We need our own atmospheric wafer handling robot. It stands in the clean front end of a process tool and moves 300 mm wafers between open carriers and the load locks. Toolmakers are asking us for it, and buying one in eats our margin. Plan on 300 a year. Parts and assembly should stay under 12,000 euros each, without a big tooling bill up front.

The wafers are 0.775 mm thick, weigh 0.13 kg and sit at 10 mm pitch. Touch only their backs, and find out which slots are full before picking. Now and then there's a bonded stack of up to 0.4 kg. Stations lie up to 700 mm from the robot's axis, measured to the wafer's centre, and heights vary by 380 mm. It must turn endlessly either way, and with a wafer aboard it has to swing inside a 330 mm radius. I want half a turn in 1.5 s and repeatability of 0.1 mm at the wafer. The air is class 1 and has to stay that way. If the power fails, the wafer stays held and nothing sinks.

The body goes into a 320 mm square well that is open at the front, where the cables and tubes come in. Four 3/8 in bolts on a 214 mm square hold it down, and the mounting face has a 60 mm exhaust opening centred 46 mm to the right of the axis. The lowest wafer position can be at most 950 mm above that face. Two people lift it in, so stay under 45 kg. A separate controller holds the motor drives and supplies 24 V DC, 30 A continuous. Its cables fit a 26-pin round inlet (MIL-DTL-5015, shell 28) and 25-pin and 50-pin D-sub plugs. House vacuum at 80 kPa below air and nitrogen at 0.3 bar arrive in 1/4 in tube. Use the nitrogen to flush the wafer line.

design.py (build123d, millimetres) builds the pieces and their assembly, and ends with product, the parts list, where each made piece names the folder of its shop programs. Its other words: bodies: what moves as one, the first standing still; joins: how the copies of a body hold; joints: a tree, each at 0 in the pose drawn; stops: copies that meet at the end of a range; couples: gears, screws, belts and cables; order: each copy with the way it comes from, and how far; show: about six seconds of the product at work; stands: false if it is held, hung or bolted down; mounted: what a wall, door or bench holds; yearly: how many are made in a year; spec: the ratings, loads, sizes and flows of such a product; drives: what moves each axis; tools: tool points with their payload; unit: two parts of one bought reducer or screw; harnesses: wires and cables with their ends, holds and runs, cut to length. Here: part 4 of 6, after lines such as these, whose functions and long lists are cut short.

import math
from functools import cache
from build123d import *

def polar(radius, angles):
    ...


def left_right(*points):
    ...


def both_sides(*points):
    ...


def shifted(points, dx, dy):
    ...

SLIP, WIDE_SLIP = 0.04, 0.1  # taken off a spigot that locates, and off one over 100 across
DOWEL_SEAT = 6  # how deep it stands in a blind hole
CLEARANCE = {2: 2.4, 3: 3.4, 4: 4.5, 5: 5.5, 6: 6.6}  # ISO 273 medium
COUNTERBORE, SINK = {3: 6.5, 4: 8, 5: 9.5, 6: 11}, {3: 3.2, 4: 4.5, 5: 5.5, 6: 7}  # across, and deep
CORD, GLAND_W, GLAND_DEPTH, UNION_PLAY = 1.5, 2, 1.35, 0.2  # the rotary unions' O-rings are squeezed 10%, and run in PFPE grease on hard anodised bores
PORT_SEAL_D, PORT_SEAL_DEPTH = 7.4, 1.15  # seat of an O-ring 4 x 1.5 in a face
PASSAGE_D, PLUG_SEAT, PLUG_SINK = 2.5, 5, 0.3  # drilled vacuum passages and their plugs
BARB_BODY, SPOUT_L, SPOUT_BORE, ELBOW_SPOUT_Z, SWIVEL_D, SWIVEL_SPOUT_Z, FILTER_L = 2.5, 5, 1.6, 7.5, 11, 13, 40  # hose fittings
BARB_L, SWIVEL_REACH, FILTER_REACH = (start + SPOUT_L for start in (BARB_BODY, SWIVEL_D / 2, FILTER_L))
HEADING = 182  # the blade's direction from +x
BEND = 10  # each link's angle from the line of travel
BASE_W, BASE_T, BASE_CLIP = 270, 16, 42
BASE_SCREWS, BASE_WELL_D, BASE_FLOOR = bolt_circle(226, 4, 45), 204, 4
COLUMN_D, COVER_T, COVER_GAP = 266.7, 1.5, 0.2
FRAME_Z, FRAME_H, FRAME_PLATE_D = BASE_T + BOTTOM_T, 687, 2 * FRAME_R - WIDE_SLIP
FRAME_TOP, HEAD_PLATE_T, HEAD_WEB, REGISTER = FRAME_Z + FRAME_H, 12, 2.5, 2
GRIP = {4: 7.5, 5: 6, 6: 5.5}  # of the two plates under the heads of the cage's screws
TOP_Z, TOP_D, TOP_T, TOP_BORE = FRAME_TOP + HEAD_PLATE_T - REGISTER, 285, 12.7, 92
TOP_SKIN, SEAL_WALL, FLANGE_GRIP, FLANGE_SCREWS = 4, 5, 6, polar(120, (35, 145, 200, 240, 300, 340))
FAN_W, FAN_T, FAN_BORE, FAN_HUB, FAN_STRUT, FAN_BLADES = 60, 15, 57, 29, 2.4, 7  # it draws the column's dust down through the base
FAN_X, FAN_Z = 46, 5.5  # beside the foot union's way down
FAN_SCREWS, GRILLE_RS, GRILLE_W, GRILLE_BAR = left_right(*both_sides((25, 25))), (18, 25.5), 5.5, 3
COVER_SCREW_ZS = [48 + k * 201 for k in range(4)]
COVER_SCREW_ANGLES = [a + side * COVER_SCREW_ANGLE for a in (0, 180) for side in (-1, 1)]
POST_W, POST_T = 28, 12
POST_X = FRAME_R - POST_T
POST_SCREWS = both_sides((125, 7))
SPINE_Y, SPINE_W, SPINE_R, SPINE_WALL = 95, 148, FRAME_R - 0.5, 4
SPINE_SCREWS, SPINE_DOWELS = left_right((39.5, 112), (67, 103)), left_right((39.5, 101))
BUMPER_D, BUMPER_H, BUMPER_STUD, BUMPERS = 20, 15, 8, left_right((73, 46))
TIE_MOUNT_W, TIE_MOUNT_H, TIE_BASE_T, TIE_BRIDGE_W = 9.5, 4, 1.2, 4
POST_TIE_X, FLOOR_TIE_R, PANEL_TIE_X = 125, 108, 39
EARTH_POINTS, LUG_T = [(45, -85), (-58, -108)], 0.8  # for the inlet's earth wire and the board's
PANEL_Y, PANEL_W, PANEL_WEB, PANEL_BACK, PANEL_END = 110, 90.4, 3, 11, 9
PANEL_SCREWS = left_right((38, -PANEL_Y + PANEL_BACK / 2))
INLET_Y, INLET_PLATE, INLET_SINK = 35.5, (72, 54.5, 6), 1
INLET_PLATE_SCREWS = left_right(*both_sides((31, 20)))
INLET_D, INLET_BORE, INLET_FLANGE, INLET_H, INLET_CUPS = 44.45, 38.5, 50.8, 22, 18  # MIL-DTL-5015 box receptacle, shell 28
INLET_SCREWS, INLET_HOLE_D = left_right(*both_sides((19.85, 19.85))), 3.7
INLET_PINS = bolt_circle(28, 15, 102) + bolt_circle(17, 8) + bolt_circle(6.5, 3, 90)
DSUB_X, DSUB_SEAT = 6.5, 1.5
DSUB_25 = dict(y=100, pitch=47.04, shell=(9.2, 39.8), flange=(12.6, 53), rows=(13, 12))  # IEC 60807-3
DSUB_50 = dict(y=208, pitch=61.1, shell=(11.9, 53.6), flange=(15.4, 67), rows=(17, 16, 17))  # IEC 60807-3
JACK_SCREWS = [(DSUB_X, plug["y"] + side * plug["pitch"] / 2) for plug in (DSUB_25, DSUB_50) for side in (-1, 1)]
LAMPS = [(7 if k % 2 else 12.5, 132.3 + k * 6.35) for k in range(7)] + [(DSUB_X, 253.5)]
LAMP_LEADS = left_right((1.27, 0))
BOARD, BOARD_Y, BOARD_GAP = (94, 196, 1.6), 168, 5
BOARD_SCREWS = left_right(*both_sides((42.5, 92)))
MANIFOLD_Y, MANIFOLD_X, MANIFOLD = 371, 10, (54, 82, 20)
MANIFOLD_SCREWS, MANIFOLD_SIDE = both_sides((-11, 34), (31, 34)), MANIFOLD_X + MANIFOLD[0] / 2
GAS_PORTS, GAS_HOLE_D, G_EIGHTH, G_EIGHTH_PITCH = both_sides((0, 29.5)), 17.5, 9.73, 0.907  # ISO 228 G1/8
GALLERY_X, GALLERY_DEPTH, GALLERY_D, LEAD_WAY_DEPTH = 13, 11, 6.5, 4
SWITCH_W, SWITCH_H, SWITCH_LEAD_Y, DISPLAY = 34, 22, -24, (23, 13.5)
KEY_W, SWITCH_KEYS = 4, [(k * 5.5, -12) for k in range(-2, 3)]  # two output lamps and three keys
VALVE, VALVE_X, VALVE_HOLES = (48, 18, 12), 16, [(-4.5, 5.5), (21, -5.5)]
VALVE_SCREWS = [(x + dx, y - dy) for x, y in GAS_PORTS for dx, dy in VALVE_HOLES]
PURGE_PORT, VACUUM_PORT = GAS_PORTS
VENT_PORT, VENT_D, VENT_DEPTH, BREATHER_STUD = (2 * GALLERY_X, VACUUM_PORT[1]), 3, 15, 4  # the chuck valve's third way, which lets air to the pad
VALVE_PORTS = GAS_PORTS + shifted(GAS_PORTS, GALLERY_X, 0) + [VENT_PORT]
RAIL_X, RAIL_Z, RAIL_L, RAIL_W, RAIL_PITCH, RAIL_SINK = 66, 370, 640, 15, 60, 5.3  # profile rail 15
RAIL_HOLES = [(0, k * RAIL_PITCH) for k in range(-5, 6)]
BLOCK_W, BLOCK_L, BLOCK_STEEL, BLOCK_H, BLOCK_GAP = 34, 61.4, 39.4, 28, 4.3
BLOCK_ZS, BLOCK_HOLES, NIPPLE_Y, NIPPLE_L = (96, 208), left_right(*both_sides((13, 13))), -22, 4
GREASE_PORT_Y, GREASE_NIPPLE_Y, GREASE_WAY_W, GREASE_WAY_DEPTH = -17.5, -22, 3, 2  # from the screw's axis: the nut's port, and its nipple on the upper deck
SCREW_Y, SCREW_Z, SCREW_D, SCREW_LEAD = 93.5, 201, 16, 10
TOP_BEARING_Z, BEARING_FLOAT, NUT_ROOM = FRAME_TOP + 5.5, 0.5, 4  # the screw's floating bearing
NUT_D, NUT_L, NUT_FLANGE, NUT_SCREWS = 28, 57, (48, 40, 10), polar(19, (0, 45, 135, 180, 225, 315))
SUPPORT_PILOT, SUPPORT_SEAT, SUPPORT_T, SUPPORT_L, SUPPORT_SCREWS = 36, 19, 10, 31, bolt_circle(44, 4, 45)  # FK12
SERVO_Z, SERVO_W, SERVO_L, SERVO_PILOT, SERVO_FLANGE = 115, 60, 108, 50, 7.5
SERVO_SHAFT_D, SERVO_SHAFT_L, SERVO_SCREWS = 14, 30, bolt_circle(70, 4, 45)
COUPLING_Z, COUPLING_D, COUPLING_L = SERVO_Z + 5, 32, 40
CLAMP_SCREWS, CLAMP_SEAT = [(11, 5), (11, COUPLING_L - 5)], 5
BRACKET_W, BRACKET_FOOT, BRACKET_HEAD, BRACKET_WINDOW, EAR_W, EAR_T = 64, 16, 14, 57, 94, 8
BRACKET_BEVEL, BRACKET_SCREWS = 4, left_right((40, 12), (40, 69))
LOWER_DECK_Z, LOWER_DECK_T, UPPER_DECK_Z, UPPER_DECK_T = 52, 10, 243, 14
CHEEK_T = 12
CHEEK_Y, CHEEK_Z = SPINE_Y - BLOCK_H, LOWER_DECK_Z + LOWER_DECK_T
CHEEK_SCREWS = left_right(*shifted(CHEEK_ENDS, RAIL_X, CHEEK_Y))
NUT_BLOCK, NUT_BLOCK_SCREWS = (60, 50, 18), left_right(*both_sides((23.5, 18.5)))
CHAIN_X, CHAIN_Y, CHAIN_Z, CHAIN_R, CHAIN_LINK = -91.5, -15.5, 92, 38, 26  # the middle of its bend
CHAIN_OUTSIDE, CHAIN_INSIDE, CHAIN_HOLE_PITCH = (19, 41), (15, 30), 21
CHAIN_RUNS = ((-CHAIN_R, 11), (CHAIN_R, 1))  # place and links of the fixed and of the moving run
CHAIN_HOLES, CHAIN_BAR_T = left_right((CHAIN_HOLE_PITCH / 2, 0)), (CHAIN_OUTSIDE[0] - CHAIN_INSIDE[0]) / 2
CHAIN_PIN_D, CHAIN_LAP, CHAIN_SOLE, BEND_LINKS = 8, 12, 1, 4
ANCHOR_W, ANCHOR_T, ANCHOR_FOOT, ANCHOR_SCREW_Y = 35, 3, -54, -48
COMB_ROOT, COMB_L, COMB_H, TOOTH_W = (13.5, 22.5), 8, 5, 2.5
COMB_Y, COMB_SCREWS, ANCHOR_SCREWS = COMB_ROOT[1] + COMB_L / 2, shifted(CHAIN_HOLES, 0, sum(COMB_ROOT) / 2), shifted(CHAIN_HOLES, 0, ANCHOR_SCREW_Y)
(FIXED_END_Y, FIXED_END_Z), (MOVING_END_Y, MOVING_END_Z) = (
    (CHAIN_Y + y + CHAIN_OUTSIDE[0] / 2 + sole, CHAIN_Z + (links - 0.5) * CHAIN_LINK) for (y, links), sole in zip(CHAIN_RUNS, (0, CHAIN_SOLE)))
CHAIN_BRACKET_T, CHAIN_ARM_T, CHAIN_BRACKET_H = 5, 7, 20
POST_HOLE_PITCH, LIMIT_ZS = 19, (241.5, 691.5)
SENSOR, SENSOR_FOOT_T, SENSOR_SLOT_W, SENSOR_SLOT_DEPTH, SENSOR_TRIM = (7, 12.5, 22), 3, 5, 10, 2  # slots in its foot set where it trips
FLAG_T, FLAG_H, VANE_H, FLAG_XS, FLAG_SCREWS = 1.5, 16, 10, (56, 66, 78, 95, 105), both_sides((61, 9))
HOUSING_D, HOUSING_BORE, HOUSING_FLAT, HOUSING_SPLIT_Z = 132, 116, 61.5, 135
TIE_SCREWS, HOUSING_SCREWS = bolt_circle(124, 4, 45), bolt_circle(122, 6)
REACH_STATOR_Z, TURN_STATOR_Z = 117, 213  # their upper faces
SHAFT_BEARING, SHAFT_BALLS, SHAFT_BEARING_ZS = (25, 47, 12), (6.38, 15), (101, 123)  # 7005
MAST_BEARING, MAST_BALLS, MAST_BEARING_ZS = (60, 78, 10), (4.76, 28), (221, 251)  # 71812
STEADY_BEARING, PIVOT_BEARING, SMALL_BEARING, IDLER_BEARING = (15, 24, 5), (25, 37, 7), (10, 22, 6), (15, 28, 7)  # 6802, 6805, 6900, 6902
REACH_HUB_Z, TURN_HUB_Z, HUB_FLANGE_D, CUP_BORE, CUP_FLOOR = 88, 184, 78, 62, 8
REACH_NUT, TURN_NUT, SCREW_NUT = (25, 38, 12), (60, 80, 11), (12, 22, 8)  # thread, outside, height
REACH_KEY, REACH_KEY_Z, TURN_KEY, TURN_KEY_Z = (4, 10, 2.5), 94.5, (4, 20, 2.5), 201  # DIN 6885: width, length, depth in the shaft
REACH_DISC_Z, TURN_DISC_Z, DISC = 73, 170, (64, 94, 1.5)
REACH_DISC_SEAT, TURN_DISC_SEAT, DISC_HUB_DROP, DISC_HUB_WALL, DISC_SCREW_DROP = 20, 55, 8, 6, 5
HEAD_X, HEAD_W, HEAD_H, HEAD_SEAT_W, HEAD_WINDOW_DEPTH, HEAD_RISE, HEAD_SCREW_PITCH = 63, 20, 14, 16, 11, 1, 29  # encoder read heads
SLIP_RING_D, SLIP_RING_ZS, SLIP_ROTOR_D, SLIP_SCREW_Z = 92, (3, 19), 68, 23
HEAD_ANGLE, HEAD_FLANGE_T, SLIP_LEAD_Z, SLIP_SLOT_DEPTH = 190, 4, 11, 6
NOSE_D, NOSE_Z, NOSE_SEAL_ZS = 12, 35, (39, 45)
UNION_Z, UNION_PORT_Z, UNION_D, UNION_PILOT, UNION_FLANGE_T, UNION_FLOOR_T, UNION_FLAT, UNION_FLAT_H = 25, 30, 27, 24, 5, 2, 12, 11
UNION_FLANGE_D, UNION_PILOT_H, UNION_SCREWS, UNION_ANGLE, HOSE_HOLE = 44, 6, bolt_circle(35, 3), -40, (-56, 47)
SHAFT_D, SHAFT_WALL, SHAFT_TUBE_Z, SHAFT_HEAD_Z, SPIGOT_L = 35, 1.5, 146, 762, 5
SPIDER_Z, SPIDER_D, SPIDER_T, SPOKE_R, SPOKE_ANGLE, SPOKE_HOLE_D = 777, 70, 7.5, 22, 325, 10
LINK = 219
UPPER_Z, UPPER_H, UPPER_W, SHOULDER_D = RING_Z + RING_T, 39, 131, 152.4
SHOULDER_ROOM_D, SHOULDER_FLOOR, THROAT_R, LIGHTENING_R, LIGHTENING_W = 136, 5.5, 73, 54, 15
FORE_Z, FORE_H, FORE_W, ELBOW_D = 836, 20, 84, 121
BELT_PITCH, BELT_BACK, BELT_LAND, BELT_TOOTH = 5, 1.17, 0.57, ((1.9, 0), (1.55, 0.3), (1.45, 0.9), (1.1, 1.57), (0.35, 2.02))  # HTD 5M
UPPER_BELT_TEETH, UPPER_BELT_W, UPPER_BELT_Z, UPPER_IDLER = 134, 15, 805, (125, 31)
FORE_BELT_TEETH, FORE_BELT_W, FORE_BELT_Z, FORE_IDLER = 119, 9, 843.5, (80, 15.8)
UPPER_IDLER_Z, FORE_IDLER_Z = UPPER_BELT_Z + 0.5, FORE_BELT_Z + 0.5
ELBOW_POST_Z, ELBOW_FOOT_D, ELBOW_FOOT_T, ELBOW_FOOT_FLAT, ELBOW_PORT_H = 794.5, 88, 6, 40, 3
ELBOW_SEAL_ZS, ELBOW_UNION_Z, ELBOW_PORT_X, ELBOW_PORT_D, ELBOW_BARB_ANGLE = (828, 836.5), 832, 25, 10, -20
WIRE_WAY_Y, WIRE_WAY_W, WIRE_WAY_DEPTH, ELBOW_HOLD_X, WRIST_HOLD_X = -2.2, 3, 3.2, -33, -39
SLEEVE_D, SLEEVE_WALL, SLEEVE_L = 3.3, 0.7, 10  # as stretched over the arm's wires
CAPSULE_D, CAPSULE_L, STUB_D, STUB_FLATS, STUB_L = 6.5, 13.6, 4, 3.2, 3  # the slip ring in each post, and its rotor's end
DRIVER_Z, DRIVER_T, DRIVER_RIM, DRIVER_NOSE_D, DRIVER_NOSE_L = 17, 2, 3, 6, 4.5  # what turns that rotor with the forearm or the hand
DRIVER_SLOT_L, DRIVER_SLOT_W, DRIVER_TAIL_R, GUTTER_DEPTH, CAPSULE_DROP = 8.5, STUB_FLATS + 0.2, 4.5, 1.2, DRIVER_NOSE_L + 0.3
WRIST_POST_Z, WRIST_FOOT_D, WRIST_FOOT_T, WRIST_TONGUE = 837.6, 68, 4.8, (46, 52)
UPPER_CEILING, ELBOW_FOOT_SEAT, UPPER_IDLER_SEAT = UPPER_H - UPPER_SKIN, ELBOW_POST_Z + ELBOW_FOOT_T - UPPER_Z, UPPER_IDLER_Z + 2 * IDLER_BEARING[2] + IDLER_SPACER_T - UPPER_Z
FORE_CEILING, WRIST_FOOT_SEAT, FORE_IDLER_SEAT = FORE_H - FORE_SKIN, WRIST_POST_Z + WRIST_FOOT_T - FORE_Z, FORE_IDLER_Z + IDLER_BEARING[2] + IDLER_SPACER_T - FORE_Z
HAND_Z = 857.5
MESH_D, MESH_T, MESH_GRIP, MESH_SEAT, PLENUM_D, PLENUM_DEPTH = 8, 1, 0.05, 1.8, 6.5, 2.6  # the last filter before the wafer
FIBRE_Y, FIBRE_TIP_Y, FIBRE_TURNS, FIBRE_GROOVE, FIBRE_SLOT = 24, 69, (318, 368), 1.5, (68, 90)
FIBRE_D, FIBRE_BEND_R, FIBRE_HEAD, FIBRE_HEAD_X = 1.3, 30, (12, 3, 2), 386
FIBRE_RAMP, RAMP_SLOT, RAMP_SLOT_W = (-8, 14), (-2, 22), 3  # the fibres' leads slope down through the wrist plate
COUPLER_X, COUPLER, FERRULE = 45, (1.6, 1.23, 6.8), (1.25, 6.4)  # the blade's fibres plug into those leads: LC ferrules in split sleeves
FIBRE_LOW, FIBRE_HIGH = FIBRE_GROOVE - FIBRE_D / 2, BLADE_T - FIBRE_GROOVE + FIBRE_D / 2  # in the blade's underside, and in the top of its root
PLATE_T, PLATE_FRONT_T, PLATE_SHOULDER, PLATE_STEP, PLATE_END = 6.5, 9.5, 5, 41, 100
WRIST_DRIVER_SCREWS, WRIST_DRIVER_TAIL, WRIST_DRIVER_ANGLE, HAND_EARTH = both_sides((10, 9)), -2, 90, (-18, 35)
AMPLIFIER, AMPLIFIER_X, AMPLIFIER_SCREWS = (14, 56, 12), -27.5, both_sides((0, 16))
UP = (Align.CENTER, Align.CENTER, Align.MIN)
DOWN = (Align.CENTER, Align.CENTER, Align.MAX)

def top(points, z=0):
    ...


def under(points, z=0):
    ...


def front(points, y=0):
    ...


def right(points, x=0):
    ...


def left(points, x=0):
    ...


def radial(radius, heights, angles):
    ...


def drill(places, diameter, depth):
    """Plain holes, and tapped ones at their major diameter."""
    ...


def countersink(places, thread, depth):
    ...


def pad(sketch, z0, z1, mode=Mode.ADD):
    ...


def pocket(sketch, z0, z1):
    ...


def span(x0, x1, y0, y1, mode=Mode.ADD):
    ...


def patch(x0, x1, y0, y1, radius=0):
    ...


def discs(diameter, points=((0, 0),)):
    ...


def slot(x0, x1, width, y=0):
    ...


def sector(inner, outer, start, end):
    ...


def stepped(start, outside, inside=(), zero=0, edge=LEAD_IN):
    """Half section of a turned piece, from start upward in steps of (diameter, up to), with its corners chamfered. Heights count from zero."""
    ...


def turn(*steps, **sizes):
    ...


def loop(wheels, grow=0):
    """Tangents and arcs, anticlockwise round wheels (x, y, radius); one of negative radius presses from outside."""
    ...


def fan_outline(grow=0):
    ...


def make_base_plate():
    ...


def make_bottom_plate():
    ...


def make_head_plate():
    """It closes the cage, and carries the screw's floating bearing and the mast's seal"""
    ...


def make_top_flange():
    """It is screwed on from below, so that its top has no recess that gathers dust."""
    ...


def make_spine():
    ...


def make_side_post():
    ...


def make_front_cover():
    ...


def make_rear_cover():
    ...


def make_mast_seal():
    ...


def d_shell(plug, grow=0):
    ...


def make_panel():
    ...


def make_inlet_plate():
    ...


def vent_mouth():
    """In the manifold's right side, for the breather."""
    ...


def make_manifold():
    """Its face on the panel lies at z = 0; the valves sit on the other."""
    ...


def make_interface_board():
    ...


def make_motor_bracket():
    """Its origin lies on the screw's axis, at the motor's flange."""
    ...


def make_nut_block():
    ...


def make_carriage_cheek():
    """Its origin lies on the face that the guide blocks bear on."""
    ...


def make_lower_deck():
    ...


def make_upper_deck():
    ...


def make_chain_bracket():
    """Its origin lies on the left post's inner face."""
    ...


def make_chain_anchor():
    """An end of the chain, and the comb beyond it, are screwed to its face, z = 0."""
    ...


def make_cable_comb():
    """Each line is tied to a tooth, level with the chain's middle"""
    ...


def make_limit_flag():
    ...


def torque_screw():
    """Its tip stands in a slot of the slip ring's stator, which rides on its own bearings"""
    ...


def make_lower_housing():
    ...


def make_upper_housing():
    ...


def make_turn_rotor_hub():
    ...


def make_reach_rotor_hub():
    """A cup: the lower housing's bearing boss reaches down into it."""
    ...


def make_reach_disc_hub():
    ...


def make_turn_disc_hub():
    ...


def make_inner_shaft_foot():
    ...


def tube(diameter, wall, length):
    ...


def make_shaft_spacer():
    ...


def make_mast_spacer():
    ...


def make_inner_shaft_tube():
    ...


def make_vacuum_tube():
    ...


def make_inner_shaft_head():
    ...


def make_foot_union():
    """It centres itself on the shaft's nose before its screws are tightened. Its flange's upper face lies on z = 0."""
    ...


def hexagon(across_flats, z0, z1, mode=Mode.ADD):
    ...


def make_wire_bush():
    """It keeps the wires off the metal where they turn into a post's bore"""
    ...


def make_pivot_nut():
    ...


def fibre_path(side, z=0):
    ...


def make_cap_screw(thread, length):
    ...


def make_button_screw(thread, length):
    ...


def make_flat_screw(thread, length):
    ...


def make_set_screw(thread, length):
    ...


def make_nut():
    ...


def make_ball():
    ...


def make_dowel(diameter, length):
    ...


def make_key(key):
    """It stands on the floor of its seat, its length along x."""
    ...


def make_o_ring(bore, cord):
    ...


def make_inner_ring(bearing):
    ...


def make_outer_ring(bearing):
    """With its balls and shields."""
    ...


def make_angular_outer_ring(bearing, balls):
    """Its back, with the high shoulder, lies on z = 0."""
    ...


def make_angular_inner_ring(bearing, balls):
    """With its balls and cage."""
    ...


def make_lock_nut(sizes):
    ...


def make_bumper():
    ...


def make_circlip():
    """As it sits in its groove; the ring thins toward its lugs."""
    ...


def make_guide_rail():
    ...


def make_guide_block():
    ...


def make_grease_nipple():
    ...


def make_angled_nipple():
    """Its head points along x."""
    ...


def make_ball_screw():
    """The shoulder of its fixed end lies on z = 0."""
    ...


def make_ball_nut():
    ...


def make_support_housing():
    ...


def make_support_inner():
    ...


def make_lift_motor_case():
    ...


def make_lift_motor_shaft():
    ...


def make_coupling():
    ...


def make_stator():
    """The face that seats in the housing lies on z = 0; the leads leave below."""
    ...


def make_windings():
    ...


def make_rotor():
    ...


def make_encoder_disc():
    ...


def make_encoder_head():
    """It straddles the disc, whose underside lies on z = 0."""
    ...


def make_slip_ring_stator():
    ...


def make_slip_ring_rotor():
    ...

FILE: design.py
def make_capsule_stator():
    """Its upper end lies on z = 0, and its leads leave below."""
    with BuildPart() as stator:
        turn(-CAPSULE_L, [(CAPSULE_D, 0)], [(0, 2 - CAPSULE_L), (STUB_D + 0.1, 0)], edge=0.2)
    return stator.part


def make_capsule_rotor():
    with BuildPart() as rotor:
        turn(2.1 - CAPSULE_L, [(STUB_D, STUB_L)], edge=0.2)
        for side in (-1, 1):
            pocket(patch(-STUB_D, STUB_D, side * STUB_FLATS / 2, side * STUB_D), 0, STUB_L)
    return rotor.part


def make_fan_frame():
    """Its outlet, with the three struts, lies on z = 0."""
    with BuildPart() as frame:
        pad(fan_outline(), 0, FAN_T)
        pocket(discs(FAN_BORE), 0, FAN_T)
        turn(0, [(FAN_HUB, FAN_STRUT), (8, FAN_T - 4)])
        with PolarLocations((FAN_HUB + FAN_BORE) / 4, 3, 270):
            Box((FAN_BORE - FAN_HUB) / 2 + 1, 3.8, FAN_STRUT, align=UP)
        drill(under(FAN_SCREWS), CLEARANCE[3], FAN_T)
    return frame.part


def make_fan_rotor():
    low, high = FAN_STRUT + 0.4, FAN_T - 0.5
    with BuildPart() as rotor:
        with PolarLocations((FAN_HUB + FAN_BORE) / 4 - 2, FAN_BLADES):
            with Locations(Pos(0, 0, (low + high) / 2) * Rot(40, 0, 0)):
                Box((FAN_BORE - FAN_HUB) / 2 + 3, 15, 0.9)
        Cylinder(FAN_BORE / 2 - 0.8, FAN_T, align=UP, mode=Mode.INTERSECT)
        turn(low, [(FAN_HUB, high)], edge=1)
        pocket(discs(8.1), low, FAN_T - 4)
    return rotor.part


def chain_band(height):
    x, links = CHAIN_RUNS[0]
    with BuildSketch() as band:
        add(sector(CHAIN_R - height / 2, CHAIN_R + height / 2, 180, 360))
        span(x - height / 2, x + height / 2, 0, links * CHAIN_LINK)
    return band.sketch


def make_drag_chain():
    """It hangs in a U about the origin, its fixed run rising along y."""
    (height, width), (room, breadth), (x, links) = CHAIN_OUTSIDE, CHAIN_INSIDE, CHAIN_RUNS[0]
    last, tongue = (links - 0.5) * CHAIN_LINK, (width + breadth) / 4
    pins = [(x, k * CHAIN_LINK) for k in range(1, links)] + polar(CHAIN_R, range(180, 360, 180 // BEND_LINKS))
    with BuildPart() as chain:
        pad(chain_band(height), -width / 2, width / 2)
        for side in (-1, 1):  # the end bracket's cheeks lap these tongues
            pocket(patch(0, 2 * CHAIN_R, -CHAIN_LAP, 0), side * tongue, side * width)
            pad(discs(height - 1, [(CHAIN_R, 0)]), side * breadth / 2, side * tongue)
        pocket(chain_band(room), -breadth / 2, breadth / 2)
        with Locations(*[(x, (k + 0.5) * CHAIN_LINK) for k in range(links - 1)], (x - height / 2, last)):  # between the cross bars
            Box(height + 1, 0.55 * CHAIN_LINK, breadth, mode=Mode.SUBTRACT)
        with PolarLocations(CHAIN_R, BEND_LINKS, 180 + 90 / BEND_LINKS, 180):
            Box(1.5 * height, 0.45 * CHAIN_LINK, breadth, mode=Mode.SUBTRACT)
        drill(top(pins, width / 2) + under(pins, -width / 2), CHAIN_PIN_D, 0.8)
        pad(patch(x + room / 2 - CHAIN_SOLE, x + room / 2, last - CHAIN_LINK / 2, last + CHAIN_LINK / 2), -breadth / 2, breadth / 2)
        countersink(left(both_sides((last, CHAIN_HOLE_PITCH / 2)), x + room / 2 - CHAIN_SOLE), 3, CHAIN_BAR_T + CHAIN_SOLE)
    return chain.part


def make_chain_end():
    """The bracket at the chain's moving end; its origin lies on the last link's pin."""
    (height, width), (room, breadth) = CHAIN_OUTSIDE, CHAIN_INSIDE
    fork = (width + breadth) / 4 + 0.2
    with BuildPart() as bracket:
        with BuildSketch():
            Circle(height / 2)
            span(-height / 2, height / 2 + CHAIN_SOLE, 0, CHAIN_LINK)
            Circle(CHAIN_PIN_D / 2, mode=Mode.SUBTRACT)
        extrude(amount=width / 2, both=True)
        pocket(patch(-height, height, -height, CHAIN_LAP), -fork, fork)
        pocket(patch(-height, room / 2, 0, CHAIN_LINK), -breadth / 2, breadth / 2)
        pad(patch(room / 2, height / 2 + CHAIN_SOLE, CHAIN_LAP / 2, CHAIN_LAP), 0.2 - breadth / 2, breadth / 2 - 0.2)
        countersink(left(both_sides((CHAIN_LINK / 2, CHAIN_HOLE_PITCH / 2)), room / 2), 3, CHAIN_BAR_T + CHAIN_SOLE)
    return bracket.part


def make_tie_mount():
    """The bundle lies on its bridge, along y."""
    with BuildPart() as mount:
        Box(TIE_MOUNT_W, 2 * TIE_MOUNT_W, TIE_BASE_T, align=UP)
        Box(TIE_BRIDGE_W, 8, TIE_MOUNT_H, align=UP)
        pocket(patch(-TIE_BRIDGE_W, TIE_BRIDGE_W, -2, 2), TIE_BASE_T, TIE_MOUNT_H - TIE_BASE_T)
    return mount.part


def make_grip_sleeve():
    """Wedged into a post's wire way, where the cover leaves no room for a tie"""
    return tube(SLEEVE_D, SLEEVE_WALL, SLEEVE_L)


def make_limit_switch():
    width, _, height = SENSOR
    with BuildPart() as switch:
        with BuildSketch():
            Rectangle(width + SENSOR_TRIM, POST_HOLE_PITCH + width)
            with Locations(*both_sides((0, POST_HOLE_PITCH / 2))):
                SlotCenterToCenter(SENSOR_TRIM, CLEARANCE[3], mode=Mode.SUBTRACT)
        extrude(amount=SENSOR_FOOT_T)
        Box(*SENSOR, align=UP)
        pocket(patch(-width, width, -SENSOR_SLOT_W / 2, SENSOR_SLOT_W / 2), height - SENSOR_SLOT_DEPTH, height)
    return switch.part


def make_belt(wheels, teeth, width):
    pitch_line = loop(wheels)
    pitch = sum(edge.length for edge in pitch_line) / teeth

    def point(along, aside, depth):
        for edge in pitch_line:
            if along <= edge.length:
                way = edge % (along / edge.length)
                return edge @ (along / edge.length) + way * aside + Vector(-way.Y, way.X) * (BELT_LAND + depth)
            along -= edge.length

    tooth = [(-u, depth) for u, depth in BELT_TOOTH] + list(BELT_TOOTH[::-1])
    inside = Wire.make_polygon([point(k * pitch, u, depth) for k in range(teeth) for u, depth in tooth])
    with BuildPart() as belt:
        extrude(Face(Wire(loop(wheels, BELT_BACK)), [inside]), amount=width, dir=(0, 0, 1))
    return belt.part


def barb_steps(start):
    """For a hose of 4 x 2.5."""
    return [(2.5, start + 2.5), (3.2, start + 4), (2.5, start + SPOUT_L)]


@cache
def make_barb(thread):
    with BuildPart() as barb:
        turn(-thread, [(thread, 1), *barb_steps(BARB_BODY)], edge=0.2)
        hexagon(1.5 * thread, 0, BARB_BODY)
        pocket(discs(SPOUT_BORE), -thread, BARB_L)
    return barb.part


def barb_spout(z, start):
    revolve(Pos(0, 0, z) * Rot(0, 90, 0) * stepped(0, barb_steps(start), edge=0.2), Axis((0, 0, z), (1, 0, 0)))
    drill(left([(0, z)]), SPOUT_BORE, start + SPOUT_L)


def make_barb_elbow():
    with BuildPart() as elbow:
        Box(5, 5, 10, align=UP)
        Cylinder(1.5, 3, align=DOWN)
        barb_spout(ELBOW_SPOUT_Z, BARB_BODY)
        pocket(discs(1.8), -3, 8.6)
    return elbow.part


def make_swivel_stem():
    with BuildPart() as stem:
        turn(-3.5, [(5, 10)], edge=0.3)
        hexagon(8, 0, 3)
        pocket(discs(PASSAGE_D), -3.5, 10)
    return stem.part


def make_swivel_body():
    with BuildPart() as body:
        turn(3.2, [(SWIVEL_D, 16.5)])
        barb_spout(SWIVEL_SPOUT_Z, SWIVEL_D / 2)
        pocket(discs(5.05), 3.2, 14.5)
    return body.part


def make_power_inlet():
    """Its flange's front lies on z = 0."""
    with BuildPart() as shell:
        pad(patch(-INLET_FLANGE / 2, INLET_FLANGE / 2, -INLET_FLANGE / 2, INLET_FLANGE / 2, 5), -PANEL_WEB, 0)
        turn(-14, [(INLET_D - 3, -1), (INLET_D, INLET_H)], edge=0.8)
        pocket(discs(INLET_BORE), -14, INLET_H)
        pocket(discs(INLET_BORE + 1.5), -3, 0)
        with Locations((0, INLET_D / 2 - 3, 6)):  # polarising key
            Box(2.5, 3, INLET_H - 7, align=UP)
        drill(top(INLET_SCREWS), INLET_HOLE_D, PANEL_WEB)
    return shell.part


def make_power_insert():
    with BuildPart() as insert:
        turn(-12, [(INLET_BORE, -3), (INLET_BORE + 1.5, 0), (INLET_BORE, 6)], edge=0)
        pocket(discs(1.6, INLET_PINS), -12, 6)
        pocket(discs(2.6, INLET_PINS), -3, 0)
    return insert.part


def make_power_pins():
    with BuildPart() as pins:
        pad(discs(1.6, INLET_PINS), -INLET_CUPS, 15)
        pad(discs(2.6, INLET_PINS), -3, 0)
    return pins.part


def make_dsub_shell(plug):
    """Its flange's front lies on z = 0, and its body reaches back to the board."""
    width, length = plug["flange"]
    depth = PANEL_WEB + BOARD_GAP - DSUB_SEAT
    with BuildPart() as shell:
        pad(patch(-width / 2, width / 2, -length / 2, length / 2, 1.5), -depth, 0)
        pad(d_shell(plug), 0, 6)
        pocket(d_shell(plug, -0.5), -1, 6)
        pocket(d_shell(plug, 0.3), -3, -1)
        drill(top(both_sides((0, plug["pitch"] / 2))), 3, 5)
    return shell.part


def dsub_pins(plug):
    """IEC 60807-3 plug, seen from the mating side: the long row lies to the right, and pin 1 at its top."""
    rows = plug["rows"]
    return [(((len(rows) - 1) / 2 - row) * 2.84, ((count - 1) / 2 - k) * 2.77) for row, count in enumerate(rows) for k in range(count)]


def make_dsub_insert(plug):
    with BuildPart() as insert:
        pad(d_shell(plug, -0.5), -1, 1)
        pad(d_shell(plug, 0.3), -3, -1)
        pad(discs(1, dsub_pins(plug)), 1, 5.5)
    return insert.part


def make_jack_screw():
    with BuildPart() as screw:
        hexagon(4.75, 0, 4.5)
        Cylinder(1.5, 5.5, align=DOWN)
        drill(top([(0, 0)], 4.5), 2.85, 3.8)  # 4-40 UNC
    return screw.part


def make_lamp():
    with BuildPart() as lamp:
        turn(0, [(5.8, 1), (5, 6.1)], edge=0)
        with Locations((0, 0, 6.1)):
            Sphere(2.5, arc_size1=0, align=UP)
        with Locations(*LAMP_LEADS):
            Box(0.5, 0.5, 4, align=DOWN)
    return lamp.part


def make_gas_fitting():
    """G1/8 into the manifold; 7/16-20 compression end for 1/4 in tube."""
    with BuildPart() as fitting:
        turn(-7, [(G_EIGHTH, 1), (9.5, 8), (11.1, 16)], edge=0.7)
        hexagon(14, 0, 6)
        pocket(discs(4.8), -7, 16)
        pocket(discs(6.4), 8, 16)
    return fitting.part


def make_vacuum_switch():
    half, (width, height) = SWITCH_W / 2, DISPLAY
    with BuildPart() as switch:
        pad(patch(-half, half, -half, half, 2), 0, SWITCH_H)
        chamfer(switch.edges().group_by(Axis.Z)[-1], 0.8)
        pocket(patch(-width / 2, width / 2, 1 - height / 2, 1 + height / 2), SWITCH_H - 1, SWITCH_H)
        *lamps, raise_key, lower_key, set_key = SWITCH_KEYS
        with BuildSketch(Plane.XY.offset(SWITCH_H)):
            add(discs(KEY_W / 2, lamps))
            for place, angle in ((raise_key, 90), (lower_key, -90)):
                with Locations(place):
                    RegularPolygon(0.6 * KEY_W, 3, rotation=angle)
            with Locations(set_key):
                RectangleRounded(KEY_W, KEY_W, 0.5)
        extrude(amount=0.6)
        Cylinder(2.5, PANEL_WEB + 5, align=DOWN)
        pocket(discs(2), -PANEL_WEB - 5, 2)
    return switch.part


def make_switch_display():
    with BuildPart() as display:
        with Locations((0, 1, SWITCH_H - 1)):
            Box(*DISPLAY, 0.8, align=UP)
    return display.part


def make_valve(ways):
    """Its inlet lies at the origin, its outlet over the gallery, and a third way over the vent."""
    with BuildPart() as valve:
        with Locations((VALVE_X, 0)):
            Box(*VALVE, align=UP)
        chamfer(valve.edges().filter_by(Axis.Z), 1)
        drill(under(VALVE_HOLES), CLEARANCE[3], VALVE[2])
        pocket(slot(-1.2, GALLERY_X + 1.2, 2.4), 3, 5)
        drill(under([(k * GALLERY_X, 0) for k in range(ways)]), 2, 4)
    return valve.part


def make_breather():
    with BuildPart() as breather:
        turn(-BREATHER_STUD, [(5, 0), (6.5, 9)])
        hexagon(8, 0, 3.5)
        pocket(discs(3), -BREATHER_STUD, 7.5)
    return breather.part


def make_filter():
    with BuildPart() as body:
        turn(-7, [(G_EIGHTH, 0), (16, FILTER_L), *barb_steps(FILTER_L)], [(5, FILTER_L - 4), (SPOUT_BORE, FILTER_REACH)], edge=0.2)
        hexagon(17, 0, 6)
        pocket(discs(5), 0, 6)
    return body.part


def make_blade_filter():
    with BuildPart() as mesh:
        turn(-MESH_T, [(MESH_D, 0)], edge=0.1)
    return mesh.part


def make_amplifier():
    with BuildPart() as amplifier:
        Box(*AMPLIFIER, align=UP)
        fillet(amplifier.edges().filter_by(Axis.Z), 1)
        drill(under(AMPLIFIER_SCREWS), CLEARANCE[3], AMPLIFIER[2])
    return amplifier.part


def ferruled_fibre(*runs):
    """It goes through the corners of each run; its ferrule stands out before the first."""
    with BuildPart() as fibre:
        with BuildLine() as path:
            first, *_ = [FilletPolyline(*run, radius=FIBRE_BEND_R) for run in runs]
        root = Plane(first @ 0, z_dir=first % 0)
        with BuildSketch(root):
            Circle(FIBRE_D / 2)
        sweep(path=path.wire())
        with Locations(root):
            Cylinder(FERRULE[0] / 2, FERRULE[1], align=DOWN)
    return fibre.part

def make_mapping_fibre(side):
    """From its coupler down through the blade and along it, to its side-view head."""
    y, (start, end) = side * FIBRE_Y, FIBRE_SLOT
    run = ferruled_fibre([(COUPLER_X + FERRULE[1], y, FIBRE_HIGH), (start + RAMP_SLOT_W, y, FIBRE_HIGH), (end - RAMP_SLOT_W, y, FIBRE_LOW), (PLATE_END, y, FIBRE_LOW)],
                         [(PLATE_END, y, FIBRE_LOW), *fibre_path(side, FIBRE_LOW)])
    with BuildPart() as fibre:
        add(run)
        with Locations((FIBRE_HEAD_X, side * FIBRE_TIP_Y)):
            Box(*FIBRE_HEAD, align=UP)
    return fibre.part


def make_fibre_lead():
    """From its coupler up through the wrist plate to the amplifier"""
    port = PLATE_T + 5
    return ferruled_fibre([(COUPLER_X - FERRULE[1], 0, FIBRE_HIGH), (FIBRE_RAMP[1], 0, FIBRE_HIGH), (FIBRE_RAMP[0], 0, port), (AMPLIFIER_X + AMPLIFIER[0] / 2, 0, port)])


def make_fibre_coupler():
    """A slit sleeve that springs onto both ferrules"""
    outside, bore, length = COUPLER
    with BuildPart() as sleeve:
        turn(-length / 2, [(outside, length / 2)], [(bore, length / 2)], edge=0)
        pocket(patch(-outside, 0, -0.1, 0.1), -length, length)
    return sleeve.part


INNER = Rot(0, 0, HEADING)
UPPER = Rot(0, 0, HEADING - BEND)
ELBOW = UPPER * Pos(LINK, 0, 0)
FORE = ELBOW * Rot(0, 0, 2 * BEND)
WRIST = FORE * Pos(LINK, 0, 0)
WRIST_TURNED = WRIST * Rot(0, 0, -BEND)
HAND = WRIST_TURNED * Pos(0, 0, HAND_Z)
UPPER_TENSIONER = UPPER * Pos(*UPPER_IDLER, UPPER_IDLER_Z)
FORE_TENSIONER = FORE * Pos(*FORE_IDLER, FORE_IDLER_Z)
ELBOW_BARB = FORE * Pos(ELBOW_PORT_X, 0, FORE_Z) * Rot(0, 0, ELBOW_BARB_ANGLE)
ELBOW_DRIVER = FORE * Pos(0, 0, FORE_Z + DRIVER_Z)
WRIST_DRIVER = HAND * Pos(0, 0, DRIVER_Z) * Rot(0, 0, WRIST_DRIVER_ANGLE)
CAPSULES = [driver * Pos(0, 0, -CAPSULE_DROP) for driver in (ELBOW_DRIVER, WRIST_DRIVER)]
LIFT = Pos(0, SCREW_Y, 0)
EXHAUST = Pos(FAN_X, 0, FAN_Z)
PANEL = Pos(0, -PANEL_Y, FRAME_Z) * Rot(90, 0, 0)
INLET = PANEL * Pos(0, INLET_Y, 0)
GAS = PANEL * Pos(0, MANIFOLD_Y, 0)
CARD = PANEL * Pos(0, BOARD_Y, -PANEL_WEB - BOARD_GAP)
FILTER = GAS * Pos(GALLERY_X, MANIFOLD[1] / 2, -PANEL_WEB - GALLERY_DEPTH) * Rot(-90, 0, 0)
UNION = Rot(0, 0, UNION_ANGLE)
HEADS = Rot(0, 0, HEAD_ANGLE)
CHAIN = Plane.YZ.offset(CHAIN_X).location * Pos(CHAIN_Y, CHAIN_Z)
CHAIN_ENDS = front([(CHAIN_X, FIXED_END_Z)], FIXED_END_Y) + front([(CHAIN_X, MOVING_END_Z)], MOVING_END_Y)
SPOKE = UPPER * Rot(0, 0, SPOKE_ANGLE)
TIE_MOUNTS = {  # each by its name: the copy that it is stuck to, and its place
    **{f"left {k}": ("Side post-2", place) for k, place in enumerate(front([(-POST_TIE_X, z) for z in (110, 245, 380)], -POST_W / 2), 1)},
    **{f"right {k}": ("Side post-1", place) for k, place in enumerate(front([(POST_TIE_X, z) for z in range(205, 650, 110)], -POST_W / 2), 1)},
    **{name: ("Bottom plate-1", Rot(0, 0, angle) * Pos(FLOOR_TIE_R, 0, FRAME_Z)) for name, angle in (("rear left", 150), ("front left", 228), ("rear right", 20), ("front right", 315))},
    **{name: ("Panel-1", PANEL * Pos(side * PANEL_TIE_X, y, -PANEL_WEB) * Rot(0, 180, 0)) for name, side, y in (("board", -1, 295), ("panel", -1, 355), ("filter", -1, 455), ("valves", 1, 295))},
    "fan": ("Bottom plate-1", Pos(58, -66, FRAME_Z) * Rot(0, 0, 30)),
    "cheek": ("Carriage cheek-1", front([(HOSE_HOLE[0] - 2, 135)], CHEEK_Y - CHEEK_T)[0]),
    "Turn plug": ("Carriage cheek-1", left([(CHEEK_Y - CHEEK_T / 2, 215)], -RAIL_X - BLOCK_W / 2)[0] * Rot(0, 0, -90)),
    "Reach plug": ("Carriage cheek-1", front([(-77, 138)], CHEEK_Y - CHEEK_T)[0] * Rot(0, 0, 180)),
    "shoulder": ("Upper arm-1", UPPER * Pos(53, -17, UPPER_Z + SHOULDER_FLOOR) * Rot(0, 0, 90)),
    "upper arm": ("Upper arm-1", UPPER * Pos(84, 4.2, UPPER_Z + UPPER_CEILING) * Rot(180, 0, 90)),
    **{f"forearm {k}": ("Forearm-1", FORE * Pos(x, y, FORE_Z + FORE_CEILING) * Rot(180, 0, 90)) for k, (x, y) in enumerate(((78, -13.8), (135, -8)), 1)}}
WIRE_GRIPS = [post * Pos(x, WIRE_WAY_Y, z + WIRE_WAY_DEPTH / 2) * Rot(0, 90, 0) for post, x, z in ((ELBOW, ELBOW_HOLD_X, ELBOW_POST_Z), (WRIST, WRIST_HOLD_X, WRIST_POST_Z))]
FLIP = Rot(180, 0, 0)
NUT_Z = UPPER_DECK_Z - NUT_BLOCK[2]
DECK_TOP = UPPER_DECK_Z + UPPER_DECK_T


def up(z):
    return Pos(0, 0, z)


def each(places, piece, frame=Location()):
    return [frame * place * piece for place in places]


def cage_screws(points, size):
    return under(points, FRAME_Z - GRIP[size]) + top(points, FRAME_TOP + GRIP[size])


def back_to_back(bearing, heights):
    return [up(heights[0] + bearing[2]) * FLIP, up(heights[1])]


def seated(diameter, z, key):
    return right([(0, z)], diameter / 2 - key[2])[0]


if __name__ == "__main__":
    stator, windings, rotor = make_stator(), make_windings(), make_rotor()
    disc, read_head, pivot_nut, bush = make_encoder_disc(), make_encoder_head(), make_pivot_nut(), make_wire_bush()
    plug, lock, ball = make_set_screw(3, 3), make_set_screw(3, 6), make_ball()
    assembly = Compound(children=[
        up(0) * make_base_plate(),  # Base plate-1
        *each(under(BASE_SCREWS, SINK[6]), make_cap_screw(6, 20)),  # Base screw
        EXHAUST * make_fan_frame(),  # Fan frame-1
        EXHAUST * make_fan_rotor(),  # Fan rotor-1
        *each(top(FAN_SCREWS, FAN_T), make_button_screw(3, 20), EXHAUST),  # Fan screw
        up(BASE_T) * make_bottom_plate(),  # Bottom plate-1
        up(FRAME_Z) * make_spine(),  # Spine-1
        *each(under(SPINE_DOWELS, FRAME_Z + DOWEL_SEAT) + top(SPINE_DOWELS, FRAME_TOP - DOWEL_SEAT), make_dowel(4, 10)),  # Spine dowel
        *each([Rot(0, 0, a) * Pos(POST_X, 0, FRAME_Z) for a in (0, 180)], make_side_post()),  # Side post
        up(FRAME_TOP) * make_head_plate(),  # Head plate-1
        *each(cage_screws(SPINE_SCREWS, 6), make_cap_screw(6, 20)),  # Spine screw
        *each(cage_screws(left_right(*POST_SCREWS), 5), make_cap_screw(5, 16)),  # Post screw
        *each(cage_screws(PANEL_SCREWS, 4), make_cap_screw(4, 16)),  # Panel screw
        up(TOP_Z + REGISTER) * make_mast_seal(),  # Mast seal-1
        up(TOP_Z) * make_top_flange(),  # Top flange-1
        *each(under(FLANGE_SCREWS, TOP_Z + REGISTER - FLANGE_GRIP), make_cap_screw(4, 12)),  # Flange screw
        *each(top(BUMPERS, FRAME_Z), make_bumper()),  # Lower bumper
        *each(under(BUMPERS, FRAME_TOP), make_bumper()),  # Upper bumper
        up(BASE_T) * make_front_cover(),  # Front cover-1
        Rot(0, 0, 180) * up(BASE_T) * make_rear_cover(),  # Rear cover-1
        *each(radial(COLUMN_D / 2, COVER_SCREW_ZS, COVER_SCREW_ANGLES), make_button_screw(4, 10)),  # Cover screw

        PANEL * make_panel(),  # Panel-1
        INLET * make_inlet_plate(),  # Inlet plate-1
        *each(under(INLET_PLATE_SCREWS, -PANEL_WEB), make_cap_screw(3, 8), INLET),  # Inlet plate screw
        INLET * make_power_inlet(),  # Power inlet-1
        INLET * make_power_insert(),  # Power insert-1
        INLET * make_power_pins(),  # Power pins-1
        *each(top(INLET_SCREWS, INLET_PLATE[2] - INLET_SINK), make_cap_screw(3, 12), INLET),  # Inlet screw
        *each(under(INLET_SCREWS, -PANEL_WEB), make_nut(), INLET),  # Inlet nut
        PANEL * Pos(DSUB_X, DSUB_25["y"], -DSUB_SEAT) * make_dsub_shell(DSUB_25),  # Control plug-1
        PANEL * Pos(DSUB_X, DSUB_25["y"], -DSUB_SEAT) * make_dsub_insert(DSUB_25),  # Control insert-1
        PANEL * Pos(DSUB_X, DSUB_50["y"], -DSUB_SEAT) * make_dsub_shell(DSUB_50),  # Signal plug-1
        PANEL * Pos(DSUB_X, DSUB_50["y"], -DSUB_SEAT) * make_dsub_insert(DSUB_50),  # Signal insert-1
        *each(top(JACK_SCREWS), make_jack_screw(), PANEL),  # Jack screw
        *each(top(LAMPS, -PANEL_WEB - BOARD_GAP), make_lamp(), PANEL),  # Status lamp
        CARD * up(-BOARD[2]) * make_interface_board(),  # Interface board-1
        *each(top(BOARD_SCREWS), tube(6, 1.4, BOARD_GAP), CARD),  # Board spacer
        *each(under(BOARD_SCREWS, -BOARD[2]), make_cap_screw(3, 12), CARD),  # Board screw
        GAS * up(-PANEL_WEB) * make_manifold(),  # Manifold-1
        *each(top(MANIFOLD_SCREWS), make_cap_screw(3, 8), GAS),  # Manifold screw
        *each(top(GAS_PORTS, -PANEL_WEB), make_gas_fitting(), GAS),  # Gas fitting
        GAS * Pos(GALLERY_X, 0, 0) * make_vacuum_switch(),  # Vacuum switch-1
        GAS * Pos(GALLERY_X, 0, 0) * make_switch_display(),  # Switch display-1
        *each(under([PURGE_PORT], -PANEL_WEB - MANIFOLD[2]), make_valve(2), GAS),  # Purge solenoid valve
        *each(under([VACUUM_PORT], -PANEL_WEB - MANIFOLD[2]), make_valve(3), GAS),  # Chuck solenoid valve
        *each(under(VALVE_SCREWS, -PANEL_WEB - MANIFOLD[2] - VALVE[2]), make_button_screw(3, 16), GAS),  # Valve screw
        *each(top(VALVE_PORTS, PORT_SEAL_DEPTH / 2 - PANEL_WEB - MANIFOLD[2]), make_o_ring(4, CORD), GAS),  # Valve O-ring
        FILTER * make_filter(),  # Vacuum filter-1
        *each(vent_mouth(), make_breather(), GAS * up(-PANEL_WEB)),  # Breather

        *each(top(left_right((RAIL_X, SPINE_Y)), RAIL_Z), make_guide_rail()),  # Guide rail
        *each(front(left_right(*shifted(RAIL_HOLES, RAIL_X, RAIL_Z)), SPINE_Y - RAIL_W + RAIL_SINK), make_cap_screw(4, 20)),  # Rail screw
        *each([place for z in BLOCK_ZS for place in top(left_right((RAIL_X, SPINE_Y)), z)], make_guide_block()),  # Guide block
        *each([Pos(side * RAIL_X, SPINE_Y + NIPPLE_Y, z + BLOCK_L / 2) * Rot(0, 0, 90 - 90 * side) for z in BLOCK_ZS for side in (-1, 1)], make_angled_nipple()),  # Angled grease nipple
        *each(top(left_right((RAIL_X, CHEEK_Y)), CHEEK_Z), make_carriage_cheek()),  # Carriage cheek
        *each(front([hole for z in BLOCK_ZS for hole in left_right(*shifted(BLOCK_HOLES, RAIL_X, z))], CHEEK_Y - CHEEK_T), make_cap_screw(4, 16)),  # Block screw
        LIFT * up(SERVO_Z) * make_motor_bracket(),  # Motor bracket-1
        *each(front(shifted(BRACKET_SCREWS, 0, SERVO_Z), SPINE_Y - EAR_T), make_cap_screw(5, 20)),  # Bracket screw
        LIFT * up(SERVO_Z) * make_lift_motor_case(),  # Lift motor case-1
        LIFT * up(SERVO_Z) * make_lift_motor_shaft(),  # Lift motor shaft-1
        *each(under(SERVO_SCREWS, SERVO_Z - SERVO_FLANGE), make_cap_screw(5, 16), LIFT),  # Lift motor screw
        LIFT * up(COUPLING_Z) * make_coupling(),  # Coupling-1
        *each(front(CLAMP_SCREWS, -CLAMP_SEAT), make_cap_screw(3, 12), LIFT * up(COUPLING_Z)),  # Coupling screw
        LIFT * up(SCREW_Z) * make_support_housing(),  # Screw support-1
        LIFT * up(SCREW_Z) * make_support_inner(),  # Screw support inner-1
        *each(under(SUPPORT_SCREWS, SCREW_Z - SUPPORT_SEAT - SUPPORT_T), make_cap_screw(4, 20), LIFT),  # Support screw
        LIFT * up(SCREW_Z - SUPPORT_L) * FLIP * make_lock_nut(SCREW_NUT),  # Screw lock nut-1
        LIFT * up(SCREW_Z) * make_ball_screw(),  # Ball screw-1
        LIFT * up(NUT_Z) * make_ball_nut(),  # Ball nut-1
        LIFT * Pos(0, GREASE_NIPPLE_Y, DECK_TOP) * make_grease_nipple(),  # Grease nipple-1
        LIFT * up(NUT_Z) * make_nut_block(),  # Nut block-1
        *each(under(NUT_SCREWS, NUT_Z - NUT_FLANGE[2]), make_cap_screw(5, 20), LIFT),  # Nut flange screw
        LIFT * up(TOP_BEARING_Z) * make_inner_ring(SMALL_BEARING),  # Top bearing inner-1
        LIFT * up(TOP_BEARING_Z) * make_outer_ring(SMALL_BEARING),  # Top bearing outer-1
        LIFT * up(TOP_BEARING_Z + SMALL_BEARING[2]) * make_circlip(),  # Screw circlip-1
        up(LOWER_DECK_Z) * make_lower_deck(),  # Lower deck-1
        *each(under(CHEEK_SCREWS, LOWER_DECK_Z + SINK[5]), make_cap_screw(5, 16)),  # Lower deck screw
        up(UPPER_DECK_Z) * make_upper_deck(),  # Upper deck-1
        *each(top(CHEEK_SCREWS + shifted(NUT_BLOCK_SCREWS, 0, SCREW_Y), DECK_TOP - SINK[5]), make_cap_screw(5, 20)),  # Upper deck screw
        CHAIN * make_drag_chain(),  # Drag chain-1
        CHAIN * Pos(CHAIN_R, 0) * make_chain_end(),  # Drag chain end-1
        Pos(-POST_X, 0, FIXED_END_Z + ANCHOR_SCREW_Y) * make_chain_bracket(),  # Chain bracket-1
        *each(right(left_right((POST_HOLE_PITCH / 2, FIXED_END_Z + ANCHOR_SCREW_Y)), CHAIN_BRACKET_T - POST_X), make_flat_screw(3, 10)),  # Chain bracket screw
        *each(CHAIN_ENDS, make_chain_anchor()),  # Chain anchor
        *each([end * hole for end in CHAIN_ENDS for hole in top(ANCHOR_SCREWS)], make_flat_screw(4, 10)),  # Anchor screw
        *each(CHAIN_ENDS, make_cable_comb()),  # Cable comb
        *each([end * hole for end in CHAIN_ENDS for hole in top(COMB_SCREWS, COMB_H)], make_flat_screw(3, 8)),  # Comb screw
        *each([end * hole for end in CHAIN_ENDS for hole in top(CHAIN_HOLES, CHAIN_BAR_T + CHAIN_SOLE)], make_flat_screw(3, 6)),  # Chain screw
        *each([place for _, place in TIE_MOUNTS.values()], make_tie_mount()),  # Tie mount
        *each(top(EARTH_POINTS, FRAME_Z + LUG_T), make_button_screw(4, 10)),  # Earth screw
        *each(left([(0, z) for z in LIMIT_ZS], POST_X), make_limit_switch()),  # Limit sensor
        *each(left(left_right(*[(POST_HOLE_PITCH / 2, z) for z in LIMIT_ZS]), POST_X - SENSOR_FOOT_T), make_cap_screw(3, 8)),  # Sensor screw
        up(DECK_TOP + FLAG_T) * FLIP * make_limit_flag(),  # Limit flag-1
        *each(top(FLAG_SCREWS, DECK_TOP + FLAG_T), make_cap_screw(3, 8)),  # Flag screw

        up(CHEEK_Z) * make_lower_housing(),  # Lower housing-1
        up(HOUSING_SPLIT_Z) * make_upper_housing(),  # Upper housing-1
        *each(under(TIE_SCREWS, LOWER_DECK_Z + SINK[4]), make_cap_screw(4, 90)),  # Tie screw
        *each(top(HOUSING_SCREWS, DECK_TOP - SINK[4]), make_cap_screw(4, 20)),  # Housing screw
        up(REACH_STATOR_Z) * stator,  # Reach motor stator-1
        up(REACH_STATOR_Z) * windings,  # Reach motor windings-1
        up(REACH_STATOR_Z) * rotor,  # Reach motor rotor-1
        up(TURN_STATOR_Z) * stator,  # Turn motor stator-1
        up(TURN_STATOR_Z) * windings,  # Turn motor windings-1
        up(TURN_STATOR_Z) * rotor,  # Turn motor rotor-1
        INNER * up(REACH_HUB_Z) * make_reach_rotor_hub(),  # Reach rotor hub-1
        UPPER * up(TURN_HUB_Z) * make_turn_rotor_hub(),  # Turn rotor hub-1
        INNER * seated(SHAFT_BEARING[0], REACH_KEY_Z, REACH_KEY) * make_key(REACH_KEY),  # Reach key-1
        UPPER * seated(MAST_BEARING[0], TURN_KEY_Z, TURN_KEY) * make_key(TURN_KEY),  # Turn key-1
        up(REACH_HUB_Z) * FLIP * make_lock_nut(REACH_NUT),  # Reach lock nut-1
        up(TURN_HUB_Z) * FLIP * make_lock_nut(TURN_NUT),  # Turn lock nut-1
        *each(back_to_back(SHAFT_BEARING, SHAFT_BEARING_ZS), make_angular_inner_ring(SHAFT_BEARING, SHAFT_BALLS)),  # Shaft bearing inner
        *each(back_to_back(SHAFT_BEARING, SHAFT_BEARING_ZS), make_angular_outer_ring(SHAFT_BEARING, SHAFT_BALLS)),  # Shaft bearing outer
        up(SHAFT_BEARING_ZS[0] + SHAFT_BEARING[2]) * make_shaft_spacer(),  # Shaft spacer-1
        *each(back_to_back(MAST_BEARING, MAST_BEARING_ZS), make_angular_inner_ring(MAST_BEARING, MAST_BALLS)),  # Mast bearing inner
        *each(back_to_back(MAST_BEARING, MAST_BEARING_ZS), make_angular_outer_ring(MAST_BEARING, MAST_BALLS)),  # Mast bearing outer
        up(MAST_BEARING_ZS[0] + MAST_BEARING[2]) * make_mast_spacer(),  # Mast spacer-1
        HEADS * up(REACH_DISC_Z) * make_reach_disc_hub(),  # Reach disc hub-1
        HEADS * up(TURN_DISC_Z) * make_turn_disc_hub(),  # Turn disc hub-1
        *each(radial((REACH_DISC_SEAT - SLIP) / 2 + DISC_HUB_WALL, [REACH_DISC_Z - DISC_SCREW_DROP], [0]), lock, HEADS),  # Reach hub set screw

        *each(radial((TURN_DISC_SEAT - SLIP) / 2 + DISC_HUB_WALL, [TURN_DISC_Z - DISC_SCREW_DROP], [0]), lock, HEADS),  # Turn hub set screw
        up(REACH_DISC_Z) * disc,  # Reach encoder disc-1
        up(TURN_DISC_Z) * disc,  # Turn encoder disc-1
        HEADS * up(REACH_DISC_Z) * read_head,  # Reach encoder head-1
        HEADS * up(TURN_DISC_Z) * read_head,  # Turn encoder head-1
        *each(right(left_right(*[(HEAD_SCREW_PITCH / 2, z + HEAD_RISE) for z in (REACH_DISC_Z, TURN_DISC_Z)]), HEAD_X + HEAD_FLANGE_T), make_button_screw(3, 10), HEADS),  # Read head screw
        up(HOUSING_SPLIT_Z) * make_slip_ring_stator(),  # Slip ring stator-1
        HEADS * up(HOUSING_SPLIT_Z) * make_slip_ring_rotor(),  # Slip ring rotor-1
        *each(torque_screw()[0], make_cap_screw(4, 25), up(HOUSING_SPLIT_Z)),  # Slip ring screw
        *each(right([(0, HOUSING_SPLIT_Z + SLIP_SCREW_Z)], (TURN_DISC_SEAT - SLIP) / 2 + DISC_HUB_WALL), lock, HEADS),  # Slip ring set screw
        INNER * up(NOSE_Z) * make_inner_shaft_foot(),  # Inner shaft foot-1
        up(SHAFT_TUBE_Z) * make_inner_shaft_tube(),  # Inner shaft tube-1
        INNER * up(SHAFT_HEAD_Z) * make_inner_shaft_head(),  # Inner shaft head-1
        up(NOSE_Z) * make_vacuum_tube(),  # Vacuum tube-1
        *each(map(up, NOSE_SEAL_ZS), make_o_ring(9.5, CORD)),  # Foot O-ring
        UNION * up(LOWER_DECK_Z) * make_foot_union(),  # Foot union-1
        *each(under(UNION_SCREWS, LOWER_DECK_Z - UNION_FLANGE_T), make_cap_screw(3, 12), UNION),  # Union screw
        *each(left([(0, UNION_PORT_Z)], -UNION_FLAT), make_barb(5), UNION),  # Foot barb
